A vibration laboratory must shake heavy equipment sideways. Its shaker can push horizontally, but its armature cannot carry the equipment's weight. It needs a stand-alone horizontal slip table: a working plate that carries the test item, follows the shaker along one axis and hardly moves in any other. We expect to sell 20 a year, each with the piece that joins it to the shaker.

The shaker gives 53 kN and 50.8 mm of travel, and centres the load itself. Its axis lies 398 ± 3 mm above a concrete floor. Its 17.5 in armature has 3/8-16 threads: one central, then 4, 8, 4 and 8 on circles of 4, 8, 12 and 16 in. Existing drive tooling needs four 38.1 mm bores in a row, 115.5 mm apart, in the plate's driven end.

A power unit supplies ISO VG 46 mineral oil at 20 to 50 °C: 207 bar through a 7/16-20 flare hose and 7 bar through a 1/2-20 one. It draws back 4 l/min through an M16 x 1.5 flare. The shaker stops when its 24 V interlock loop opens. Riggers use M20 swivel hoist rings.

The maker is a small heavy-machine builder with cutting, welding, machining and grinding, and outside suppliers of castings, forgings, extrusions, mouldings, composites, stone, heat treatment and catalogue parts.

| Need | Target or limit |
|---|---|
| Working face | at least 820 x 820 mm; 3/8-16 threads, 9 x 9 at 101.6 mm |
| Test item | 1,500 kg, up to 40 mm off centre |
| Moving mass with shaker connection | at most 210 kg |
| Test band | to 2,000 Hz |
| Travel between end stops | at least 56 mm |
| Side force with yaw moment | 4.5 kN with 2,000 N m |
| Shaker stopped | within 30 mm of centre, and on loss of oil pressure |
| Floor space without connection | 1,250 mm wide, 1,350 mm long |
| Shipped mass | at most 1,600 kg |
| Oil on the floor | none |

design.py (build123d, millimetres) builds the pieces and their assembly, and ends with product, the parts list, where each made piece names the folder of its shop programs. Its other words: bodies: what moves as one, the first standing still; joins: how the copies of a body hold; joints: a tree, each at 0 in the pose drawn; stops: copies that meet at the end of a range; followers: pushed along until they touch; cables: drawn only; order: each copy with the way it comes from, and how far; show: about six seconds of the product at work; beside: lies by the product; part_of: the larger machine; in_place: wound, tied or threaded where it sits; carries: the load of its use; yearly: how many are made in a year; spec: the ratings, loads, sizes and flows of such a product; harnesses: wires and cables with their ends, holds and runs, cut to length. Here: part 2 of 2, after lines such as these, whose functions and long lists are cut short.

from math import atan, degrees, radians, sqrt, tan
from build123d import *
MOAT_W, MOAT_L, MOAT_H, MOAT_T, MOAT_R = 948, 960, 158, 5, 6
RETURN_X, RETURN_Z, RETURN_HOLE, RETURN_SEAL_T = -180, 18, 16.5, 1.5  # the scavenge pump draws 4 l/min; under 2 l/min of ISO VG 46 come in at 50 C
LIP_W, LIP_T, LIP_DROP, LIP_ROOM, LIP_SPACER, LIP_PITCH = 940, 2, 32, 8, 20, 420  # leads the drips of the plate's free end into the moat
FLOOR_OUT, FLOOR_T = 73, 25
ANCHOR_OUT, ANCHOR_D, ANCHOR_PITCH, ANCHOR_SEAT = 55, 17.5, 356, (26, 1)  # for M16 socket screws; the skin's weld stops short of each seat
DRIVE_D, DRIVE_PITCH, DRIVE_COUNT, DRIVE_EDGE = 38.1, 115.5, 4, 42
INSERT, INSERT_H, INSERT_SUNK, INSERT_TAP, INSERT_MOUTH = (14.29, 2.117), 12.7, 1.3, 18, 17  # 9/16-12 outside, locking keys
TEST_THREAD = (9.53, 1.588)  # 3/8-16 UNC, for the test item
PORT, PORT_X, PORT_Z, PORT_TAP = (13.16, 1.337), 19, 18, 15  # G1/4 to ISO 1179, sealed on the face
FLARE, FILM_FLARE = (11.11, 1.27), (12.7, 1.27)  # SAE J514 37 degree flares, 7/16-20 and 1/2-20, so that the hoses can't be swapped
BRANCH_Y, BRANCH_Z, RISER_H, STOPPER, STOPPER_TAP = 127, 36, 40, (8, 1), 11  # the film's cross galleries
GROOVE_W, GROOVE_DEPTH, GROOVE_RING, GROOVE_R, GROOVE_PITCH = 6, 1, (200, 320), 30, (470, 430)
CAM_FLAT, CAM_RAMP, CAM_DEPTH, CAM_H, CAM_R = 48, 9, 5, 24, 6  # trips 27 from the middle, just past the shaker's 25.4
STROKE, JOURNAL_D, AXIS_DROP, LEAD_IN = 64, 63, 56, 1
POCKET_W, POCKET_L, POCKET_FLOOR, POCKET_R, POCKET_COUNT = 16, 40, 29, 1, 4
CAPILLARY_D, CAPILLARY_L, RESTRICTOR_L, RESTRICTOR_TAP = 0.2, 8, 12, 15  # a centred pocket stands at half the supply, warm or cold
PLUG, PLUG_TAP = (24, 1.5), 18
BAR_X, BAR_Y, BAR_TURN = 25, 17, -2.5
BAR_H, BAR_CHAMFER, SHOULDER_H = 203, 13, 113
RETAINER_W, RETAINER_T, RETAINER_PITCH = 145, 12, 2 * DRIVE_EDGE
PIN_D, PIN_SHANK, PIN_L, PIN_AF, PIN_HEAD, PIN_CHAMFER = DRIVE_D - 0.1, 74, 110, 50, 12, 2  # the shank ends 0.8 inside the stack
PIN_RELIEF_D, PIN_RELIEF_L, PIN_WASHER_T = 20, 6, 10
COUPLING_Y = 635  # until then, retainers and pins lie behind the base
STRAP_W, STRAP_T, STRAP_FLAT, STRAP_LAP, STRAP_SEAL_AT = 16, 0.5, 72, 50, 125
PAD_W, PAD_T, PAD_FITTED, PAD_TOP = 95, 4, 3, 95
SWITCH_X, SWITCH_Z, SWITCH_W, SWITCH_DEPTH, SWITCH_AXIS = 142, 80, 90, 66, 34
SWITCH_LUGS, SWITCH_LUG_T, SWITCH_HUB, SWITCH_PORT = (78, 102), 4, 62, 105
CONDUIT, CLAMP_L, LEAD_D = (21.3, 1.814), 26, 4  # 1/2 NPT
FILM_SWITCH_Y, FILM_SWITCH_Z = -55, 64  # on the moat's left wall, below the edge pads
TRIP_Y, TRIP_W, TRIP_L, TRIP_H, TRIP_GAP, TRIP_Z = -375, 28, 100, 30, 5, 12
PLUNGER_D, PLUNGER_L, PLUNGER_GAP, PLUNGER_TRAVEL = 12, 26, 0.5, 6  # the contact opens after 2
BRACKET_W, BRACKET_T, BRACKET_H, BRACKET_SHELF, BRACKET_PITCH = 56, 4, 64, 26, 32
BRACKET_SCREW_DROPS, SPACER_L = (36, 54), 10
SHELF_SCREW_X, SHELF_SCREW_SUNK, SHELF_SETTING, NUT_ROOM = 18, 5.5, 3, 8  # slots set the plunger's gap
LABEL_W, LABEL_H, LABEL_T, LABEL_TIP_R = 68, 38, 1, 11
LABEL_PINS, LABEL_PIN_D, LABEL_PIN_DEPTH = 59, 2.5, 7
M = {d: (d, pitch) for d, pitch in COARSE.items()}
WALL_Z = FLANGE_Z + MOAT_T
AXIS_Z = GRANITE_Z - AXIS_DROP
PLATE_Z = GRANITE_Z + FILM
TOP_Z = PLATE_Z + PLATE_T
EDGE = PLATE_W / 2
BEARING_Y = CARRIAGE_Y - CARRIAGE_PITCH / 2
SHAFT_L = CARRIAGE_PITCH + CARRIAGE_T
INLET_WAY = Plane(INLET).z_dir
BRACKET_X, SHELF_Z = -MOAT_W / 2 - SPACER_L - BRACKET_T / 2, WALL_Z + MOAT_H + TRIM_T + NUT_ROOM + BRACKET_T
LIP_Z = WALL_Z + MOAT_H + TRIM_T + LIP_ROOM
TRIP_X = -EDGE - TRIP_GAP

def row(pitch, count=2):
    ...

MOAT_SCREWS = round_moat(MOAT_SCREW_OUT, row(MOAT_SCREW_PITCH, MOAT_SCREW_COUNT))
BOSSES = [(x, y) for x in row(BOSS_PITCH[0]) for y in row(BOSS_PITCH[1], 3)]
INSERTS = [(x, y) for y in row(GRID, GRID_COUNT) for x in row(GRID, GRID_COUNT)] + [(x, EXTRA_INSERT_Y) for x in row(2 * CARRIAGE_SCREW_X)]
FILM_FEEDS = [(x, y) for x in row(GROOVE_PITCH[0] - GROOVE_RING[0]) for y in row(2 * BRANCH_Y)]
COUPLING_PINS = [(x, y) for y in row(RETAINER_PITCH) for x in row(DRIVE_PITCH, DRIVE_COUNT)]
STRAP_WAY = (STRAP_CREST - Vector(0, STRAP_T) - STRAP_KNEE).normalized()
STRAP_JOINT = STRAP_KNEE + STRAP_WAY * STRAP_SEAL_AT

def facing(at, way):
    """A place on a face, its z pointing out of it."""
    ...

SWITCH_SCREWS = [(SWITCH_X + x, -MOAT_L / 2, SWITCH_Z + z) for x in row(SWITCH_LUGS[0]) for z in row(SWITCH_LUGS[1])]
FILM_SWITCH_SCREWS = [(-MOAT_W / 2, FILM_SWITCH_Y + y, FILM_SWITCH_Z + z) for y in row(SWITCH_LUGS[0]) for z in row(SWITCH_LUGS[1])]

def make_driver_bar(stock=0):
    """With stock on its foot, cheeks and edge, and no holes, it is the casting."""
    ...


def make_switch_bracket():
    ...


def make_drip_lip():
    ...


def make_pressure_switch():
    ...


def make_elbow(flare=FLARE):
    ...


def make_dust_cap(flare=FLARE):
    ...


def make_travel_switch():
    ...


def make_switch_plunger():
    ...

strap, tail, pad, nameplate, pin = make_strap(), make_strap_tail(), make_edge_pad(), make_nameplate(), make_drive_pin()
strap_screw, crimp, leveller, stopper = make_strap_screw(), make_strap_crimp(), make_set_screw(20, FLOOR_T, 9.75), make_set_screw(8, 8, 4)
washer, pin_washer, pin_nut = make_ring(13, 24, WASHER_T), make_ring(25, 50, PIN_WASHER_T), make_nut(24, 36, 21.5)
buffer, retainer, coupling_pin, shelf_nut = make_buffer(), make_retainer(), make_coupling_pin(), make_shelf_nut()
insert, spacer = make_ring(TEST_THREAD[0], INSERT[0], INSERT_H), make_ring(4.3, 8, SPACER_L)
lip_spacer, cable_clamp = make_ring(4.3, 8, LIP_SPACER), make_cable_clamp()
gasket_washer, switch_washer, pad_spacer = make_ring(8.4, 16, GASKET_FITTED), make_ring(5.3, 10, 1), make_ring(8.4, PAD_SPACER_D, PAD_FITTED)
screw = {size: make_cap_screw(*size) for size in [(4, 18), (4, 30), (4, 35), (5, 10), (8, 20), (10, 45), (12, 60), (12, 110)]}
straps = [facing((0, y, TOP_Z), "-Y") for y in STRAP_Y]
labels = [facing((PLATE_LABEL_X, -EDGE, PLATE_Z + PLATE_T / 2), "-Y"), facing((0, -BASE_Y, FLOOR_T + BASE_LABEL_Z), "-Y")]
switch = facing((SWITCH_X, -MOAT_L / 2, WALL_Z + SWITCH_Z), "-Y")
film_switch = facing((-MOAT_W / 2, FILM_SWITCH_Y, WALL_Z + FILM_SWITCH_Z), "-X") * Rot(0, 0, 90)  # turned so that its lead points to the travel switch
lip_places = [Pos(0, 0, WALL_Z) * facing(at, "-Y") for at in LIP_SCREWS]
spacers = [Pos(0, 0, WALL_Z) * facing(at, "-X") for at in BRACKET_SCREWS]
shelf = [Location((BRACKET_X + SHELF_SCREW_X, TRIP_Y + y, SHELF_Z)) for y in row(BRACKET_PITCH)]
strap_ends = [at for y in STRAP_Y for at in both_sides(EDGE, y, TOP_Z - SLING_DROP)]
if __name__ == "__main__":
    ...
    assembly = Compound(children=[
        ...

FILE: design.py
        *[at * Pos(x, 0, LABEL_T) * pin for at in labels for x in row(LABEL_PINS)],  # Grooved pin
        switch * make_pressure_switch(),  # Pressure switch-1
        film_switch * make_pressure_switch(),  # Film switch-1
        *[Pos(0, -SWITCH_LUG_T, WALL_Z) * facing(at, "-Y") * switch_washer for at in SWITCH_SCREWS],  # Switch washer
        *[Pos(-SWITCH_LUG_T, 0, WALL_Z) * facing(at, "-X") * switch_washer for at in FILM_SWITCH_SCREWS],  # Switch washer
        *[Pos(0, -SWITCH_LUG_T - 1, WALL_Z) * facing(at, "-Y") * screw[5, 10] for at in SWITCH_SCREWS],  # Switch screw
        *[Pos(-SWITCH_LUG_T - 1, 0, WALL_Z) * facing(at, "-X") * screw[5, 10] for at in FILM_SWITCH_SCREWS],  # Switch screw
        *[at * facing((-SWITCH_HUB, 0, SWITCH_AXIS), "-X") * cable_clamp for at in (switch, film_switch)],  # Cable clamp
        switch * Pos(SWITCH_PORT + 15, 0, SWITCH_AXIS) * make_elbow(),  # Elbow-1
        switch * Pos(SWITCH_PORT + 15, 0, SWITCH_AXIS + 13) * make_dust_cap(),  # Dust cap-1
        film_switch * Pos(SWITCH_PORT + 15, 0, SWITCH_AXIS) * make_elbow(FILM_FLARE),  # Film elbow-1
        film_switch * Pos(SWITCH_PORT + 15, 0, SWITCH_AXIS + 13) * make_dust_cap(FILM_FLARE),  # Film cap-1
        *[at * lip_spacer for at in lip_places],  # Lip spacer
        Pos(0, -MOAT_L / 2 - LIP_SPACER - LIP_T / 2, LIP_Z) * Plane.YZ.location * make_drip_lip(),  # Drip lip-1
        *[at * Pos(0, 0, LIP_SPACER + LIP_T) * screw[4, 30] for at in lip_places],  # Lip screw
        *[at * spacer for at in spacers],  # Spacer
        facing((BRACKET_X, TRIP_Y, SHELF_Z), "-Y") * make_switch_bracket(),  # Switch bracket-1
        *[at * Pos(0, 0, SPACER_L + BRACKET_T) * screw[4, 18] for at in spacers],  # Bracket screw
        Location((TRIP_X, TRIP_Y, SHELF_Z)) * make_travel_switch(),  # Travel switch-1
        facing((CAM_DEPTH - PLUNGER_GAP - EDGE, TRIP_Y, PLATE_Z + TRIP_Z), "+X") * make_switch_plunger(),  # Switch plunger-1
        *[at * Pos(0, 0, TRIP_H - SHELF_SCREW_SUNK) * screw[4, 35] for at in shelf],  # Shelf screw
        *[at * facing((0, 0, -BRACKET_T), "-Z") * shelf_nut for at in shelf],  # Shelf nut
        Location((BAR_X, BAR_Y, TOP_Z), (0, 0, BAR_TURN)) * make_driver_bar(),  # Driver bar-1
        *[at * Rot(0, turn, 0) * Pos(EDGE, 0, 0) * pad for at in straps for turn in (0, 180)],  # Edge pad
        *[at * pad_spacer for at in strap_ends],  # Pad spacer
        *[at * strap for at in straps],  # Strap
        *[at * tail for at in straps],  # Strap tail
        *[at * Plane(STRAP_JOINT + Vector(0, STRAP_T / 2), x_dir=STRAP_WAY).location * crimp for at in straps],  # Strap crimp
        *[at * Pos(0, 0, PAD_FITTED + STRAP_T) * strap_screw for at in strap_ends],  # Strap screw
        *[facing((0, COUPLING_Y, PIN_HEAD + k * RETAINER_T), "-Z") * retainer for k in (0, 1)],  # Retainer
        *[Location((x, COUPLING_Y + y, PIN_HEAD)) * coupling_pin for x, y in COUPLING_PINS],  # Coupling pin
        *[Location((x, COUPLING_Y + y, PIN_HEAD + PIN_SHANK)) * pin_washer for x, y in COUPLING_PINS],  # Coupling washer
        *[Location((x, COUPLING_Y + y, PIN_HEAD + PIN_SHANK + PIN_WASHER_T)) * pin_nut for x, y in COUPLING_PINS],  # Coupling nut
    ])


def copies(name, last, first=1):
    return [f"{name}-{k}" for k in range(first, last + 1)]


def made(folder, material, finish, **more):
    return {"folder": folder, "material": material, "finish": finish, **more}


def bought(name, material, finish, grams, *threads, **more):
    return {"bought": name, "material": material, "finish": finish, "grams": grams, "threads": list(threads), **more}


def thread(size, male, start, end):
    """start and end: points, or heights on the z axis."""
    start, end = (p if isinstance(p, tuple) else (0, 0, p) for p in (start, end))
    return {"male": male, "d": size[0], "pitch": size[1], "from": start, "to": end}


def put(names, way, travel):
    return {"put": [names] if isinstance(names, str) else names, "from": way, "travel": travel}


UP, DOWN, FRONT, BACK, LEFT, RIGHT = [0, 0, 1], [0, 0, -1], [0, -1, 0], [0, 1, 0], [-1, 0, 0], [1, 0, 0]


def bearing_steps(n):
    return [
        {"group": f"tube {n}", "steps": [{"put": [f"Feed tube-{n}"]}, put(f"Tube O-ring-{2 * n - 1}", -INLET_WAY, 10), put(f"Tube O-ring-{2 * n}", INLET_WAY, 10)]},
        {"group": f"bearing {n}", "steps": [
            {"put": [f"Shaft-{n}"]},
            *[put(name, way, 20) for name, way in zip(copies("Restrictor", 4 * n, 4 * n - 3), (UP, RIGHT, DOWN, LEFT))],
            put(f"Shaft plug-{2 * n - 1}", BACK, 20), put(f"Shaft plug-{2 * n}", FRONT, 20),
            put(f"Bearing housing-{n}", BACK, SHAFT_L),
            put(f"Buffer-{2 * n - 1}", FRONT, 60), put(f"Buffer-{2 * n}", BACK, 60),
            put(f"Carriage-{n}", FRONT, 50), put(f"@tube {n}", INLET_WAY, 50), put(f"Clamp screw-{n}", RIGHT, 100),
            put(f"Tail carriage-{n}", BACK, 50)]},
        put(f"@bearing {n}", UP, 140)]


STEEL, BLUE, ZINC = "mild steel S235", "#2b8fe6 paint", "zinc steel"
TRAVEL_SWITCH = "roller plunger limit switch, 1 NC, 24 V 0.5 A, with M12 interlock socket and loop terminals"
SUPPLY_BAR, FILM_BAR, PAYLOAD_N, SIDE_N = 207, 7, 17200, 5300
SKINS, WALLS = ["Front skin-1", "Rear skin-1"], ["Front wall-1", "Rear wall-1"]

product = {
    "name": "Stand-alone oil-film slip table",
    "yearly": 20,
    "part_of": "vibration test system (shaker and hydraulic power unit)",
    "pieces": {
        "Floor plate": made("floor_plate", STEEL, BLUE),
        "Front skin": made("front_skin", STEEL, BLUE),
        "Rear skin": made("rear_skin", STEEL, BLUE),
        "Lifting bar": made("lifting_bar", STEEL, BLUE),
        "Deck": made("deck", STEEL, BLUE),
        "Rib": made("rib", STEEL, "steel"),
        "Boss": made("boss", STEEL, BLUE),
        "Pedestal": made("pedestal", STEEL, BLUE),
        "Concrete fill": made("concrete_fill", "concrete", "concrete"),
        "Gasket": made("gasket", "rubber NBR", "black rubber"),
        "Moat flange": made("moat_flange", STEEL, BLUE),
        "Front wall": made("front_wall", STEEL, BLUE),
        "Rear wall": made("rear_wall", STEEL, BLUE),
        "Granite": made("granite", "granite", "dark grey granite"),
        "Bearing housing": made("bearing_housing", "cast iron GJL-300", "cast iron"),
        "Shaft": made("shaft", "alloy steel 42CrMo4", "steel"),
        "Buffer": made("buffer", "rubber NBR", "black rubber"),
        "Carriage": made("carriage", "ductile iron", "cast iron"),
        "Tail carriage": made("tail_carriage", "ductile iron", "cast iron"),
        "Feed tube": made("feed_tube", "free-cutting steel 11SMnPb30", "steel"),
        "Slip plate": made("slip_plate", "aluminium tooling plate", "aluminium"),
        "Driver bar": made("driver_bar", "aluminium A356", "#ada085 paint"),
        "Retainer": made("retainer", "aluminium 7075-T6", "aluminium"),
        "Coupling pin": made("coupling_pin", "alloy steel 42CrMo4", "blackened steel"),
        "Strap": made("strap", "spring steel", "#c4834f paint", flexible=True),
        "Strap tail": made("strap_tail", "spring steel", "#c4834f paint", flexible=True),
        "Edge pad": made("edge_pad", "foam", "#3577f0 plastic"),
        "Switch bracket": made("switch_bracket", STEEL, "black paint"),
        "Drip lip": made("drip_lip", STEEL, BLUE),
        "Nameplate": made("nameplate", "aluminium 5052-H32", "black paint"),
        "Moat screw": {"bought": "ISO4762 M8x20", "finish": BLUE},
        "Gasket washer": {"bought": "ISO7089 M8"},
        "Levelling screw": {"bought": "ISO4026 M20x25"},
        "Granite screw": {"bought": "ISO4762 M12x110"},
        "Granite washer": {"bought": "ISO7089 M12"},
        "Dowel": {"bought": "ISO2338 10x30"},
        "Housing bolt": {"bought": "ISO4762 M12x110"},
        "Clamp screw": {"bought": "ISO4762 M10x45"},
        "Carriage screw": {"bought": "ISO4762 M12x60"},
        "Carriage washer": {"bought": "ISO7089 M12"},
        "Switch screw": {"bought": "ISO4762 M5x10", "finish": ZINC},
        "Switch washer": {"bought": "ISO7089 M5"},
        "Bracket screw": {"bought": "ISO4762 M4x18"},
        "Lip screw": {"bought": "ISO4762 M4x30"},
        "Shelf screw": {"bought": "ISO4762 M4x35"},
        "Shelf nut": {"bought": "ISO10511 M4"},
        "Strap screw": {"bought": "ISO7380 M8x16"},
        "Earth bolt": {"bought": "ISO4017 M8x10"},
        "Earth washer": bought("large or penny washer ISO7093 M8, 24 x 2, zinc steel", STEEL, ZINC, 6),
        "Bulkhead nut": {"bought": "ISO4035 M16x1.5"},
        "O-ring": {"bought": "ORING 14x2.5", "material": "rubber NBR"},  # 90 Shore A, as are the tube's
        "Tube O-ring": {"bought": "ORING 7.5x1.5", "material": "rubber NBR"},
        "Grooved pin": bought("grooved pin 2.5 x 6, round head, steel, ISO 8746", STEEL, ZINC, 0.3),
        "Spacer": bought("aluminium round spacer M4 x 10, plain, outside 8", "aluminium 6061-T6", "aluminium", 1),
        "Lip spacer": bought("aluminium round spacer M4 x 20, plain, outside 8", "aluminium 6061-T6", "aluminium", 2),
        "Pad spacer": bought("aluminium round spacer M8 x 3, plain, outside 16", "aluminium 6061-T6", "aluminium", 1.2),
        "Coupling washer": bought("heavy washer DIN 7349, 25 x 50 x 10", STEEL, ZINC, 115),
        "Coupling nut": {"bought": "ISO4032 M24"},
        "Sealing ring": bought("flat sealing ring DIN 7603 16 x 22 x 1.5, copper, for M16", "copper", "copper", 2.4),
        "Thread insert": bought("key-locking thread insert 3/8-16 x 9/16-12, stainless", "stainless steel 304", "stainless steel", 9,
                                thread(INSERT, True, 0, INSERT_H), thread(TEST_THREAD, False, 0, INSERT_H)),
        "Restrictor": bought("screened restrictor screw M8 x 12, bore 0.2 x 8, stainless, 350 bar", "stainless steel 303", "stainless steel", 4,
                             thread(M[8], True, 0, -RESTRICTOR_L)),
        "Gallery plug": bought("taper screw plug DIN906 M8x1, steel, hexagon socket 4", STEEL, "blackened steel", 2.5, thread(STOPPER, True, 0, -8)),
        "Shaft plug": bought("hydraulic screw plug M24x1.5 with captive NBR seal, 400 bar", STEEL, ZINC, 60, thread(PLUG, True, 0, -14)),
        "Supply union": bought("straight adapter G1/4 with captive NBR seal to 7/16-20 flare, 350 bar", STEEL, ZINC, 30,
                               thread(PORT, True, 0, -12), thread(FLARE, True, 11, 23)),
        "Film union": bought("straight adapter G1/4 with captive NBR seal to 1/2-20 flare, 350 bar", STEEL, ZINC, 32,
                             thread(PORT, True, 0, -12), thread(FILM_FLARE, True, 11, 23)),
        "Return union": bought("bulkhead union M16x1.5, flare end", STEEL, ZINC, 120, thread((16, 1.5), True, 0, -28), thread((16, 1.5), True, 32, 41)),
        "Pick-up elbow": bought("swivel elbow M16x1.5 with NBR seal and plain tube end", STEEL, ZINC, 55, thread((16, 1.5), False, 0, -12)),
        "Pressure switch": bought("hydraulic pressure switch 35 to 350 bar, 1 NO, 24 V 0.5 A, G1/4", "aluminium A380", "#a9afb2 paint", 900,
                                  thread(PORT, False, (SWITCH_PORT, 0, SWITCH_AXIS), (SWITCH_PORT - PORT_TAP, 0, SWITCH_AXIS)),
                                  thread(CONDUIT, False, (-SWITCH_HUB, 0, SWITCH_AXIS), (14 - SWITCH_HUB, 0, SWITCH_AXIS))),
        "Cable clamp": bought("two-screw cable clamp connector 1/2 NPT", "zinc", ZINC, 60, thread(CONDUIT, True, 0, -10)),
        "Elbow": bought("adjustable elbow G1/4 with NBR seal to 7/16-20 flare, 350 bar", STEEL, ZINC, 55,
                        thread(PORT, True, (-11, 0, 0), (-25, 0, 0)), thread(FLARE, True, 11, 25)),
        "Dust cap": bought("threaded dust cap 7/16-20", "LDPE", "#e3202c plastic", 2, thread(FLARE, False, 0, 15)),
        "Film switch": bought("hydraulic pressure switch 1 to 10 bar, 1 NO, 24 V 0.5 A, G1/4", "aluminium A380", "#a9afb2 paint", 900,
                              thread(PORT, False, (SWITCH_PORT, 0, SWITCH_AXIS), (SWITCH_PORT - PORT_TAP, 0, SWITCH_AXIS)),
                              thread(CONDUIT, False, (-SWITCH_HUB, 0, SWITCH_AXIS), (14 - SWITCH_HUB, 0, SWITCH_AXIS))),
        "Film elbow": bought("adjustable elbow G1/4 with NBR seal to 1/2-20 flare, 350 bar", STEEL, ZINC, 57,
                             thread(PORT, True, (-11, 0, 0), (-25, 0, 0)), thread(FILM_FLARE, True, 11, 25)),
        "Film cap": bought("threaded dust cap 1/2-20", "LDPE", "#e3202c plastic", 2, thread(FILM_FLARE, False, 0, 15)),
        "Travel switch": bought(TRAVEL_SWITCH, "PA6-GF30", "black plastic", 140),
        "Switch plunger": bought(TRAVEL_SWITCH, "stainless steel 304", "stainless steel", 4),
        "Edge trim": bought("NBR edge trim, U profile for a 5 mm edge, cut to 3.8 m", "rubber NBR", "black rubber", 450),
        "Strap crimp": bought("crimp sleeve for 16 mm steel strapping", STEEL, ZINC, 7),
    },
    "bodies": {
        "base": ["Floor plate-1"],
        "plate": ["Slip plate-1", *copies("Thread insert", len(INSERTS)), *copies("Carriage screw", 8), *copies("Carriage washer", 8),
                  "Supply union-1", "Film union-1", *copies("Gallery plug", 4), *copies("Restrictor", 12),
                  *copies("Carriage", 2), *copies("Tail carriage", 2), *copies("Clamp screw", 2), *copies("Shaft", 2), *copies("Shaft plug", 4),
                  *copies("Buffer", 4), *copies("O-ring", 2), *copies("Feed tube", 2), *copies("Tube O-ring", 4),
                  "Nameplate-1", *copies("Grooved pin", 2), "Driver bar-1", *copies("Edge pad", 4), *copies("Strap", 2),
                  *copies("Strap tail", 2), *copies("Strap crimp", 2), *copies("Pad spacer", 4), *copies("Strap screw", 4)],
        "plunger": ["Switch plunger-1"],
    },
    "joins": [
        # MIG fillet and butt seams, the ribs' before the skins close the base; those of the moat are oil-tight
        *[[name, other, "weld"] for name in SKINS + copies("Rib", 2) for other in ("Floor plate-1", "Deck-1")], [*SKINS, "weld"],
        *[[bar, skin, "weld"] for bar, skin in zip(copies("Lifting bar", 2), SKINS)],
        *[[name, "Deck-1", "weld"] for name in copies("Boss", len(BOSSES)) + copies("Pedestal", 2)],
        *[[wall, "Moat flange-1", "weld"] for wall in WALLS], [*WALLS, "weld"],
        *[["Concrete fill-1", name, "glue"] for name in ("Deck-1", *copies("Lifting bar", 2), *copies("Rib", 2))],  # the bond of the poured cement
        *[[f"Dowel-{k + 1}", f"Pedestal-{k // 2 + 1}", "press"] for k in range(4)],
        *[["Edge trim-1", wall, "clamp"] for wall in WALLS],
        *[[f"Carriage-{k}", f"Shaft-{k}", "clamp"] for k in (1, 2)],
        *[[f"Buffer-{k + 1}", f"{('Carriage', 'Tail carriage')[k % 2]}-{k // 2 + 1}", "glue"] for k in range(4)],
        # All screws in tapped holes are set with anaerobic locker; only those that it also seals are listed
        *[[f"Restrictor-{k + 1}", ("Shaft-1", "Shaft-2", "Slip plate-1")[k // 4], "glue"] for k in range(12)],
        *[[name, "Slip plate-1", "glue"] for name in copies("Gallery plug", 4)],
        *[[name, "Front wall-1", "glue"] for name in copies("Switch screw", 8) + copies("Bracket screw", 4) + copies("Lip screw", 3)],
        *[[name, "Slip plate-1", "glue"] for name in copies("Thread insert", len(INSERTS))],  # set with locker, then their keys are driven down
        *[[f"Grooved pin-{k + 1}", ("Slip plate-1", "Front skin-1")[k // 2], "press"] for k in range(4)],
        *[[f"Strap crimp-{k}", f"{name}-{k}", "crimp"] for k in (1, 2) for name in ("Strap", "Strap tail")],  # squeezed on the lap, under tension
        ["Driver bar-1", "Slip plate-1", "rests"],  # the straps, at 1.5 kN each, also press it down
        *[["Retainer-1", name, "rests"] for name in copies("Coupling pin", len(COUPLING_PINS))], ["Retainer-2", "Retainer-1", "rests"],
    ],
    "joints": [
        {"name": "slip", "type": "slide", "on": "base", "moves": "plate", "at": [0, 0, AXIS_Z], "axis": BACK, "range": row(STROKE)},
        {"name": "trip", "type": "slide", "on": "base", "moves": "plunger", "at": [TRIP_X, TRIP_Y, PLATE_Z + TRIP_Z], "axis": LEFT, "range": [0, PLUNGER_TRAVEL]},
    ],
    "stops": [{"joint": "slip", "at": STROKE / 2, "between": ["Buffer-1", "Bearing housing-1"]},
              {"joint": "slip", "at": -STROKE / 2, "between": ["Buffer-2", "Bearing housing-1"]}],
    "followers": [{"joint": "trip", "between": ["Switch plunger-1", "Slip plate-1"], "toward": -1}],
    "carries": [{"on": ["Slip plate-1"], "newtons": PAYLOAD_N}],
    "beside": copies("Coupling pin", len(COUPLING_PINS)),
    # Interlock loop: socket, over-travel contact, then out and back to each pressure contact in turn; in use the branch hoses replace both caps
    "harnesses": [{
        "name": "Interlock lead",
        "ends": {"pressure": {"on": "Cable clamp-1", "by": "lead", "out": LEFT,
                              "at": [SWITCH_X - SWITCH_HUB - CLAMP_L, -MOAT_L / 2 - SWITCH_AXIS, WALL_Z + SWITCH_Z]},
                 "travel": {"on": "Travel switch-1", "by": "lead", "out": DOWN, "at": [TRIP_X - TRIP_W + 5, TRIP_Y - TRIP_L / 2 + 12, SHELF_Z]}},
        "runs": [["pressure", 655, [-70, -500, 232], [RETURN_X, -496, 224], [-300, -490, 223], [-390, -488, 237], [-478, -485, 282], [-488, -430, 310], "travel"]],
        "cables": [{"kind": "2x0.34 grey cable", "d": LEAD_D, "from": "pressure", "to": "travel",
                    "cores": [["LOOP_OUT", "1", "1", "brown", 0.1], ["LOOP_BACK", "2", "2", "blue", 0.1]]}],
    }, {
        "name": "Film lead",
        "ends": {"film": {"on": "Cable clamp-2", "by": "lead", "out": FRONT,
                          "at": [-MOAT_W / 2 - SWITCH_AXIS, FILM_SWITCH_Y - SWITCH_HUB - CLAMP_L, WALL_Z + FILM_SWITCH_Z]},
                 "travel": {"on": "Travel switch-1", "by": "lead", "out": DOWN, "at": [TRIP_X - TRIP_W + 5, TRIP_Y + TRIP_L / 2 - 12, SHELF_Z]}},
        "runs": [["film", 255, [-506, -210, 258], [-500, -290, 280], [-487, -335, 315], "travel"]],
        "cables": [{"kind": "2x0.34 grey cable", "d": LEAD_D, "from": "film", "to": "travel",
                    "cores": [["FILM_OUT", "1", "3", "brown", 0.1], ["FILM_BACK", "2", "4", "blue", 0.1]]}],
    }],
    "order": [
        {"put": ["Floor plate-1"]},
        put(copies("Rib", 2), UP, 50), put("Deck-1", UP, 50),
        put("Front skin-1", FRONT, 560), put("Rear skin-1", BACK, 560), put(copies("Lifting bar", 2), RIGHT, 1100),
        put(copies("Boss", len(BOSSES)) + copies("Pedestal", 2), UP, 80),
        put("Earth washer-1", FRONT, 50), put("Earth bolt-1", FRONT, 50),  # it keeps the concrete out of its thread
        {"put": ["Concrete fill-1"], "in_place": "poured"},
        put("Nameplate-2", FRONT, 50), put(copies("Grooved pin", 4, 3), FRONT, 50),
        put(copies("Levelling screw", 4), UP, 50), put(copies("Dowel", 4), UP, 40),
        {"group": "moat", "steps": [
            {"put": ["Moat flange-1"]}, put("Front wall-1", UP, 50), put("Rear wall-1", UP, 180),
            put("Sealing ring-1", FRONT, 40), put("Return union-1", FRONT, 50), put("Bulkhead nut-1", BACK, 30), put("Pick-up elbow-1", BACK, 30)]},
        put("Gasket-1", UP, 50), put(copies("Gasket washer", len(MOAT_SCREWS)), UP, 20),
        put("@moat", UP, 50), put(copies("Moat screw", len(MOAT_SCREWS)), UP, 190),
        put("Granite-1", UP, 200), put(copies("Granite washer", len(BOSSES)), UP, 40), put(copies("Granite screw", len(BOSSES)), UP, 140),
        *bearing_steps(1), *bearing_steps(2),
        put(copies("Housing bolt", 8), UP, 140), put(copies("O-ring", 2), UP, 20), put("Edge trim-1", UP, 50),
        {"group": "plate", "steps": [
            {"put": ["Slip plate-1"]}, put(copies("Thread insert", len(INSERTS)), UP, 30), put(["Supply union-1", "Film union-1"], FRONT, 30),
            put(copies("Restrictor", 12, 9) + copies("Gallery plug", 2), DOWN, 30), put(copies("Gallery plug", 4, 3), RIGHT, 30),
            put("Nameplate-1", FRONT, 30), put(copies("Grooved pin", 2), FRONT, 30)]},
        put("@plate", UP, 50), put(copies("Carriage washer", 8), UP, 30),
        put(copies("Carriage screw", 8), UP, 90),  # snug, then tight once oil pressure has centred the shafts
        {"group": "pressure switch", "steps": [
            {"put": ["Pressure switch-1"]}, put("Cable clamp-1", LEFT, 30), put("Elbow-1", RIGHT, 30), put("Dust cap-1", FRONT, 30)]},
        put("@pressure switch", FRONT, 90), put(copies("Switch washer", 4), FRONT, 100), put(copies("Switch screw", 4), FRONT, 100),
        {"group": "film switch", "steps": [
            {"put": ["Film switch-1"]}, put("Cable clamp-2", FRONT, 30), put("Film elbow-1", BACK, 30), put("Film cap-1", LEFT, 30)]},
        put("@film switch", LEFT, 90), put(copies("Switch washer", 8, 5), LEFT, 100), put(copies("Switch screw", 8, 5), LEFT, 100),
        put(copies("Lip spacer", 3), FRONT, 30), put("Drip lip-1", FRONT, 60), put(copies("Lip screw", 3), FRONT, 50),
        put(copies("Spacer", 4), LEFT, 30), put("Switch bracket-1", LEFT, 50), put(copies("Bracket screw", 4), LEFT, 30),
        put(["Travel switch-1", "Switch plunger-1"], LEFT, 50), put("Shelf nut-1", FRONT, 30), put("Shelf nut-2", BACK, 30),
        put(copies("Shelf screw", 2), UP, 80),
        put("Driver bar-1", UP, 50), put(copies("Edge pad", 4), UP, 130),
        put(["Pad spacer-1", "Pad spacer-3"], LEFT, 60), put(["Pad spacer-2", "Pad spacer-4"], RIGHT, 60),
        {"put": copies("Strap", 2), "in_place": "threaded"}, put(["Strap screw-1", "Strap screw-3"], LEFT, 60),
        put(copies("Strap crimp", 2), [-STRAP_WAY.X, 0, -STRAP_WAY.Y], 45),
        put(copies("Strap tail", 2), [-STRAP_WAY.X, 0, -STRAP_WAY.Y], 60), put(["Strap screw-2", "Strap screw-4"], RIGHT, 60),
        put(copies("Coupling pin", len(COUPLING_PINS)), UP, 50), put("Retainer-1", UP, 120), put("Retainer-2", UP, 120),
        put(copies("Coupling washer", len(COUPLING_PINS)), UP, 50), put(copies("Coupling nut", len(COUPLING_PINS)), UP, 50),
    ],
    "show": [{"move": {"slip": y}, "seconds": seconds} for y, seconds in
             [(25, 0.6), (-25, 0.9), (25, 0.7), (-25, 0.5), (12, 0.3), (-12, 0.25), (12, 0.25), (-12, 0.25), (STROKE / 2, 1.2), (0, 1)]],
    "spec": {
        "size": [MOAT_W + 2 * FLOOR_OUT, None, TOP_Z + BAR_H], "volts": 24, "bar": SUPPLY_BAR, "range_c": [20, 50], "meets": ["mineral oil"],
        "wetted": ["Slip plate-1", "Granite-1", *copies("Carriage", 2), *copies("Tail carriage", 2), *copies("Shaft", 2), *copies("Bearing housing", 2),
                   *copies("Restrictor", 12), *copies("Feed tube", 2), *copies("Tube O-ring", 4), *copies("Buffer", 4), *copies("O-ring", 2),
                   *copies("Pedestal", 2), "Deck-1", "Gasket-1", "Moat flange-1", *WALLS, "Drip lip-1"],
        "loads": [{"in": "Shaft-1", "bar": SUPPLY_BAR}, {"on": "Slip plate-1", "newtons": SIDE_N, "way": RIGHT}],
        "flows": [*[{"of": "mineral oil", "bar": SUPPLY_BAR, "in": [-PORT_X, -EDGE - 20, PLATE_Z + PORT_Z],
                     "out": [0, y, AXIS_Z + POCKET_FLOOR + 1], "bore": CAPILLARY_D} for y in row(2 * BEARING_Y)],
                  *[{"of": "mineral oil", "bar": FILM_BAR, "in": [PORT_X, -EDGE - 20, PLATE_Z + PORT_Z],
                     "out": [x, y, PLATE_Z + GROOVE_DEPTH], "bore": CAPILLARY_D} for x, y in FILM_FEEDS],
                  {"of": "mineral oil", "bar": 0, "in": [0, 0, WALL_Z + RETURN_Z], "out": [RETURN_X, -MOAT_L / 2 - 40, WALL_Z + RETURN_Z], "bore": 9}],
        "mates": [["Thread insert-1", "3/8-16"], ["Slip plate-1", "G1/4"], ["Supply union-1", "7/16-20"], ["Film union-1", "1/2-20"],
                  ["Elbow-1", "7/16-20"], ["Film elbow-1", "1/2-20"], ["Return union-1", "M16x1.5"], ["Lifting bar-1", "M20"],
                  ["Driver bar-1", "PCD 406.4"], ["Driver bar-1", "PCD 203.2"], ["Slip plate-1", f"holes {DRIVE_PITCH}"], ["Floor plate-1", f"holes {ANCHOR_PITCH}"]],
    },
}
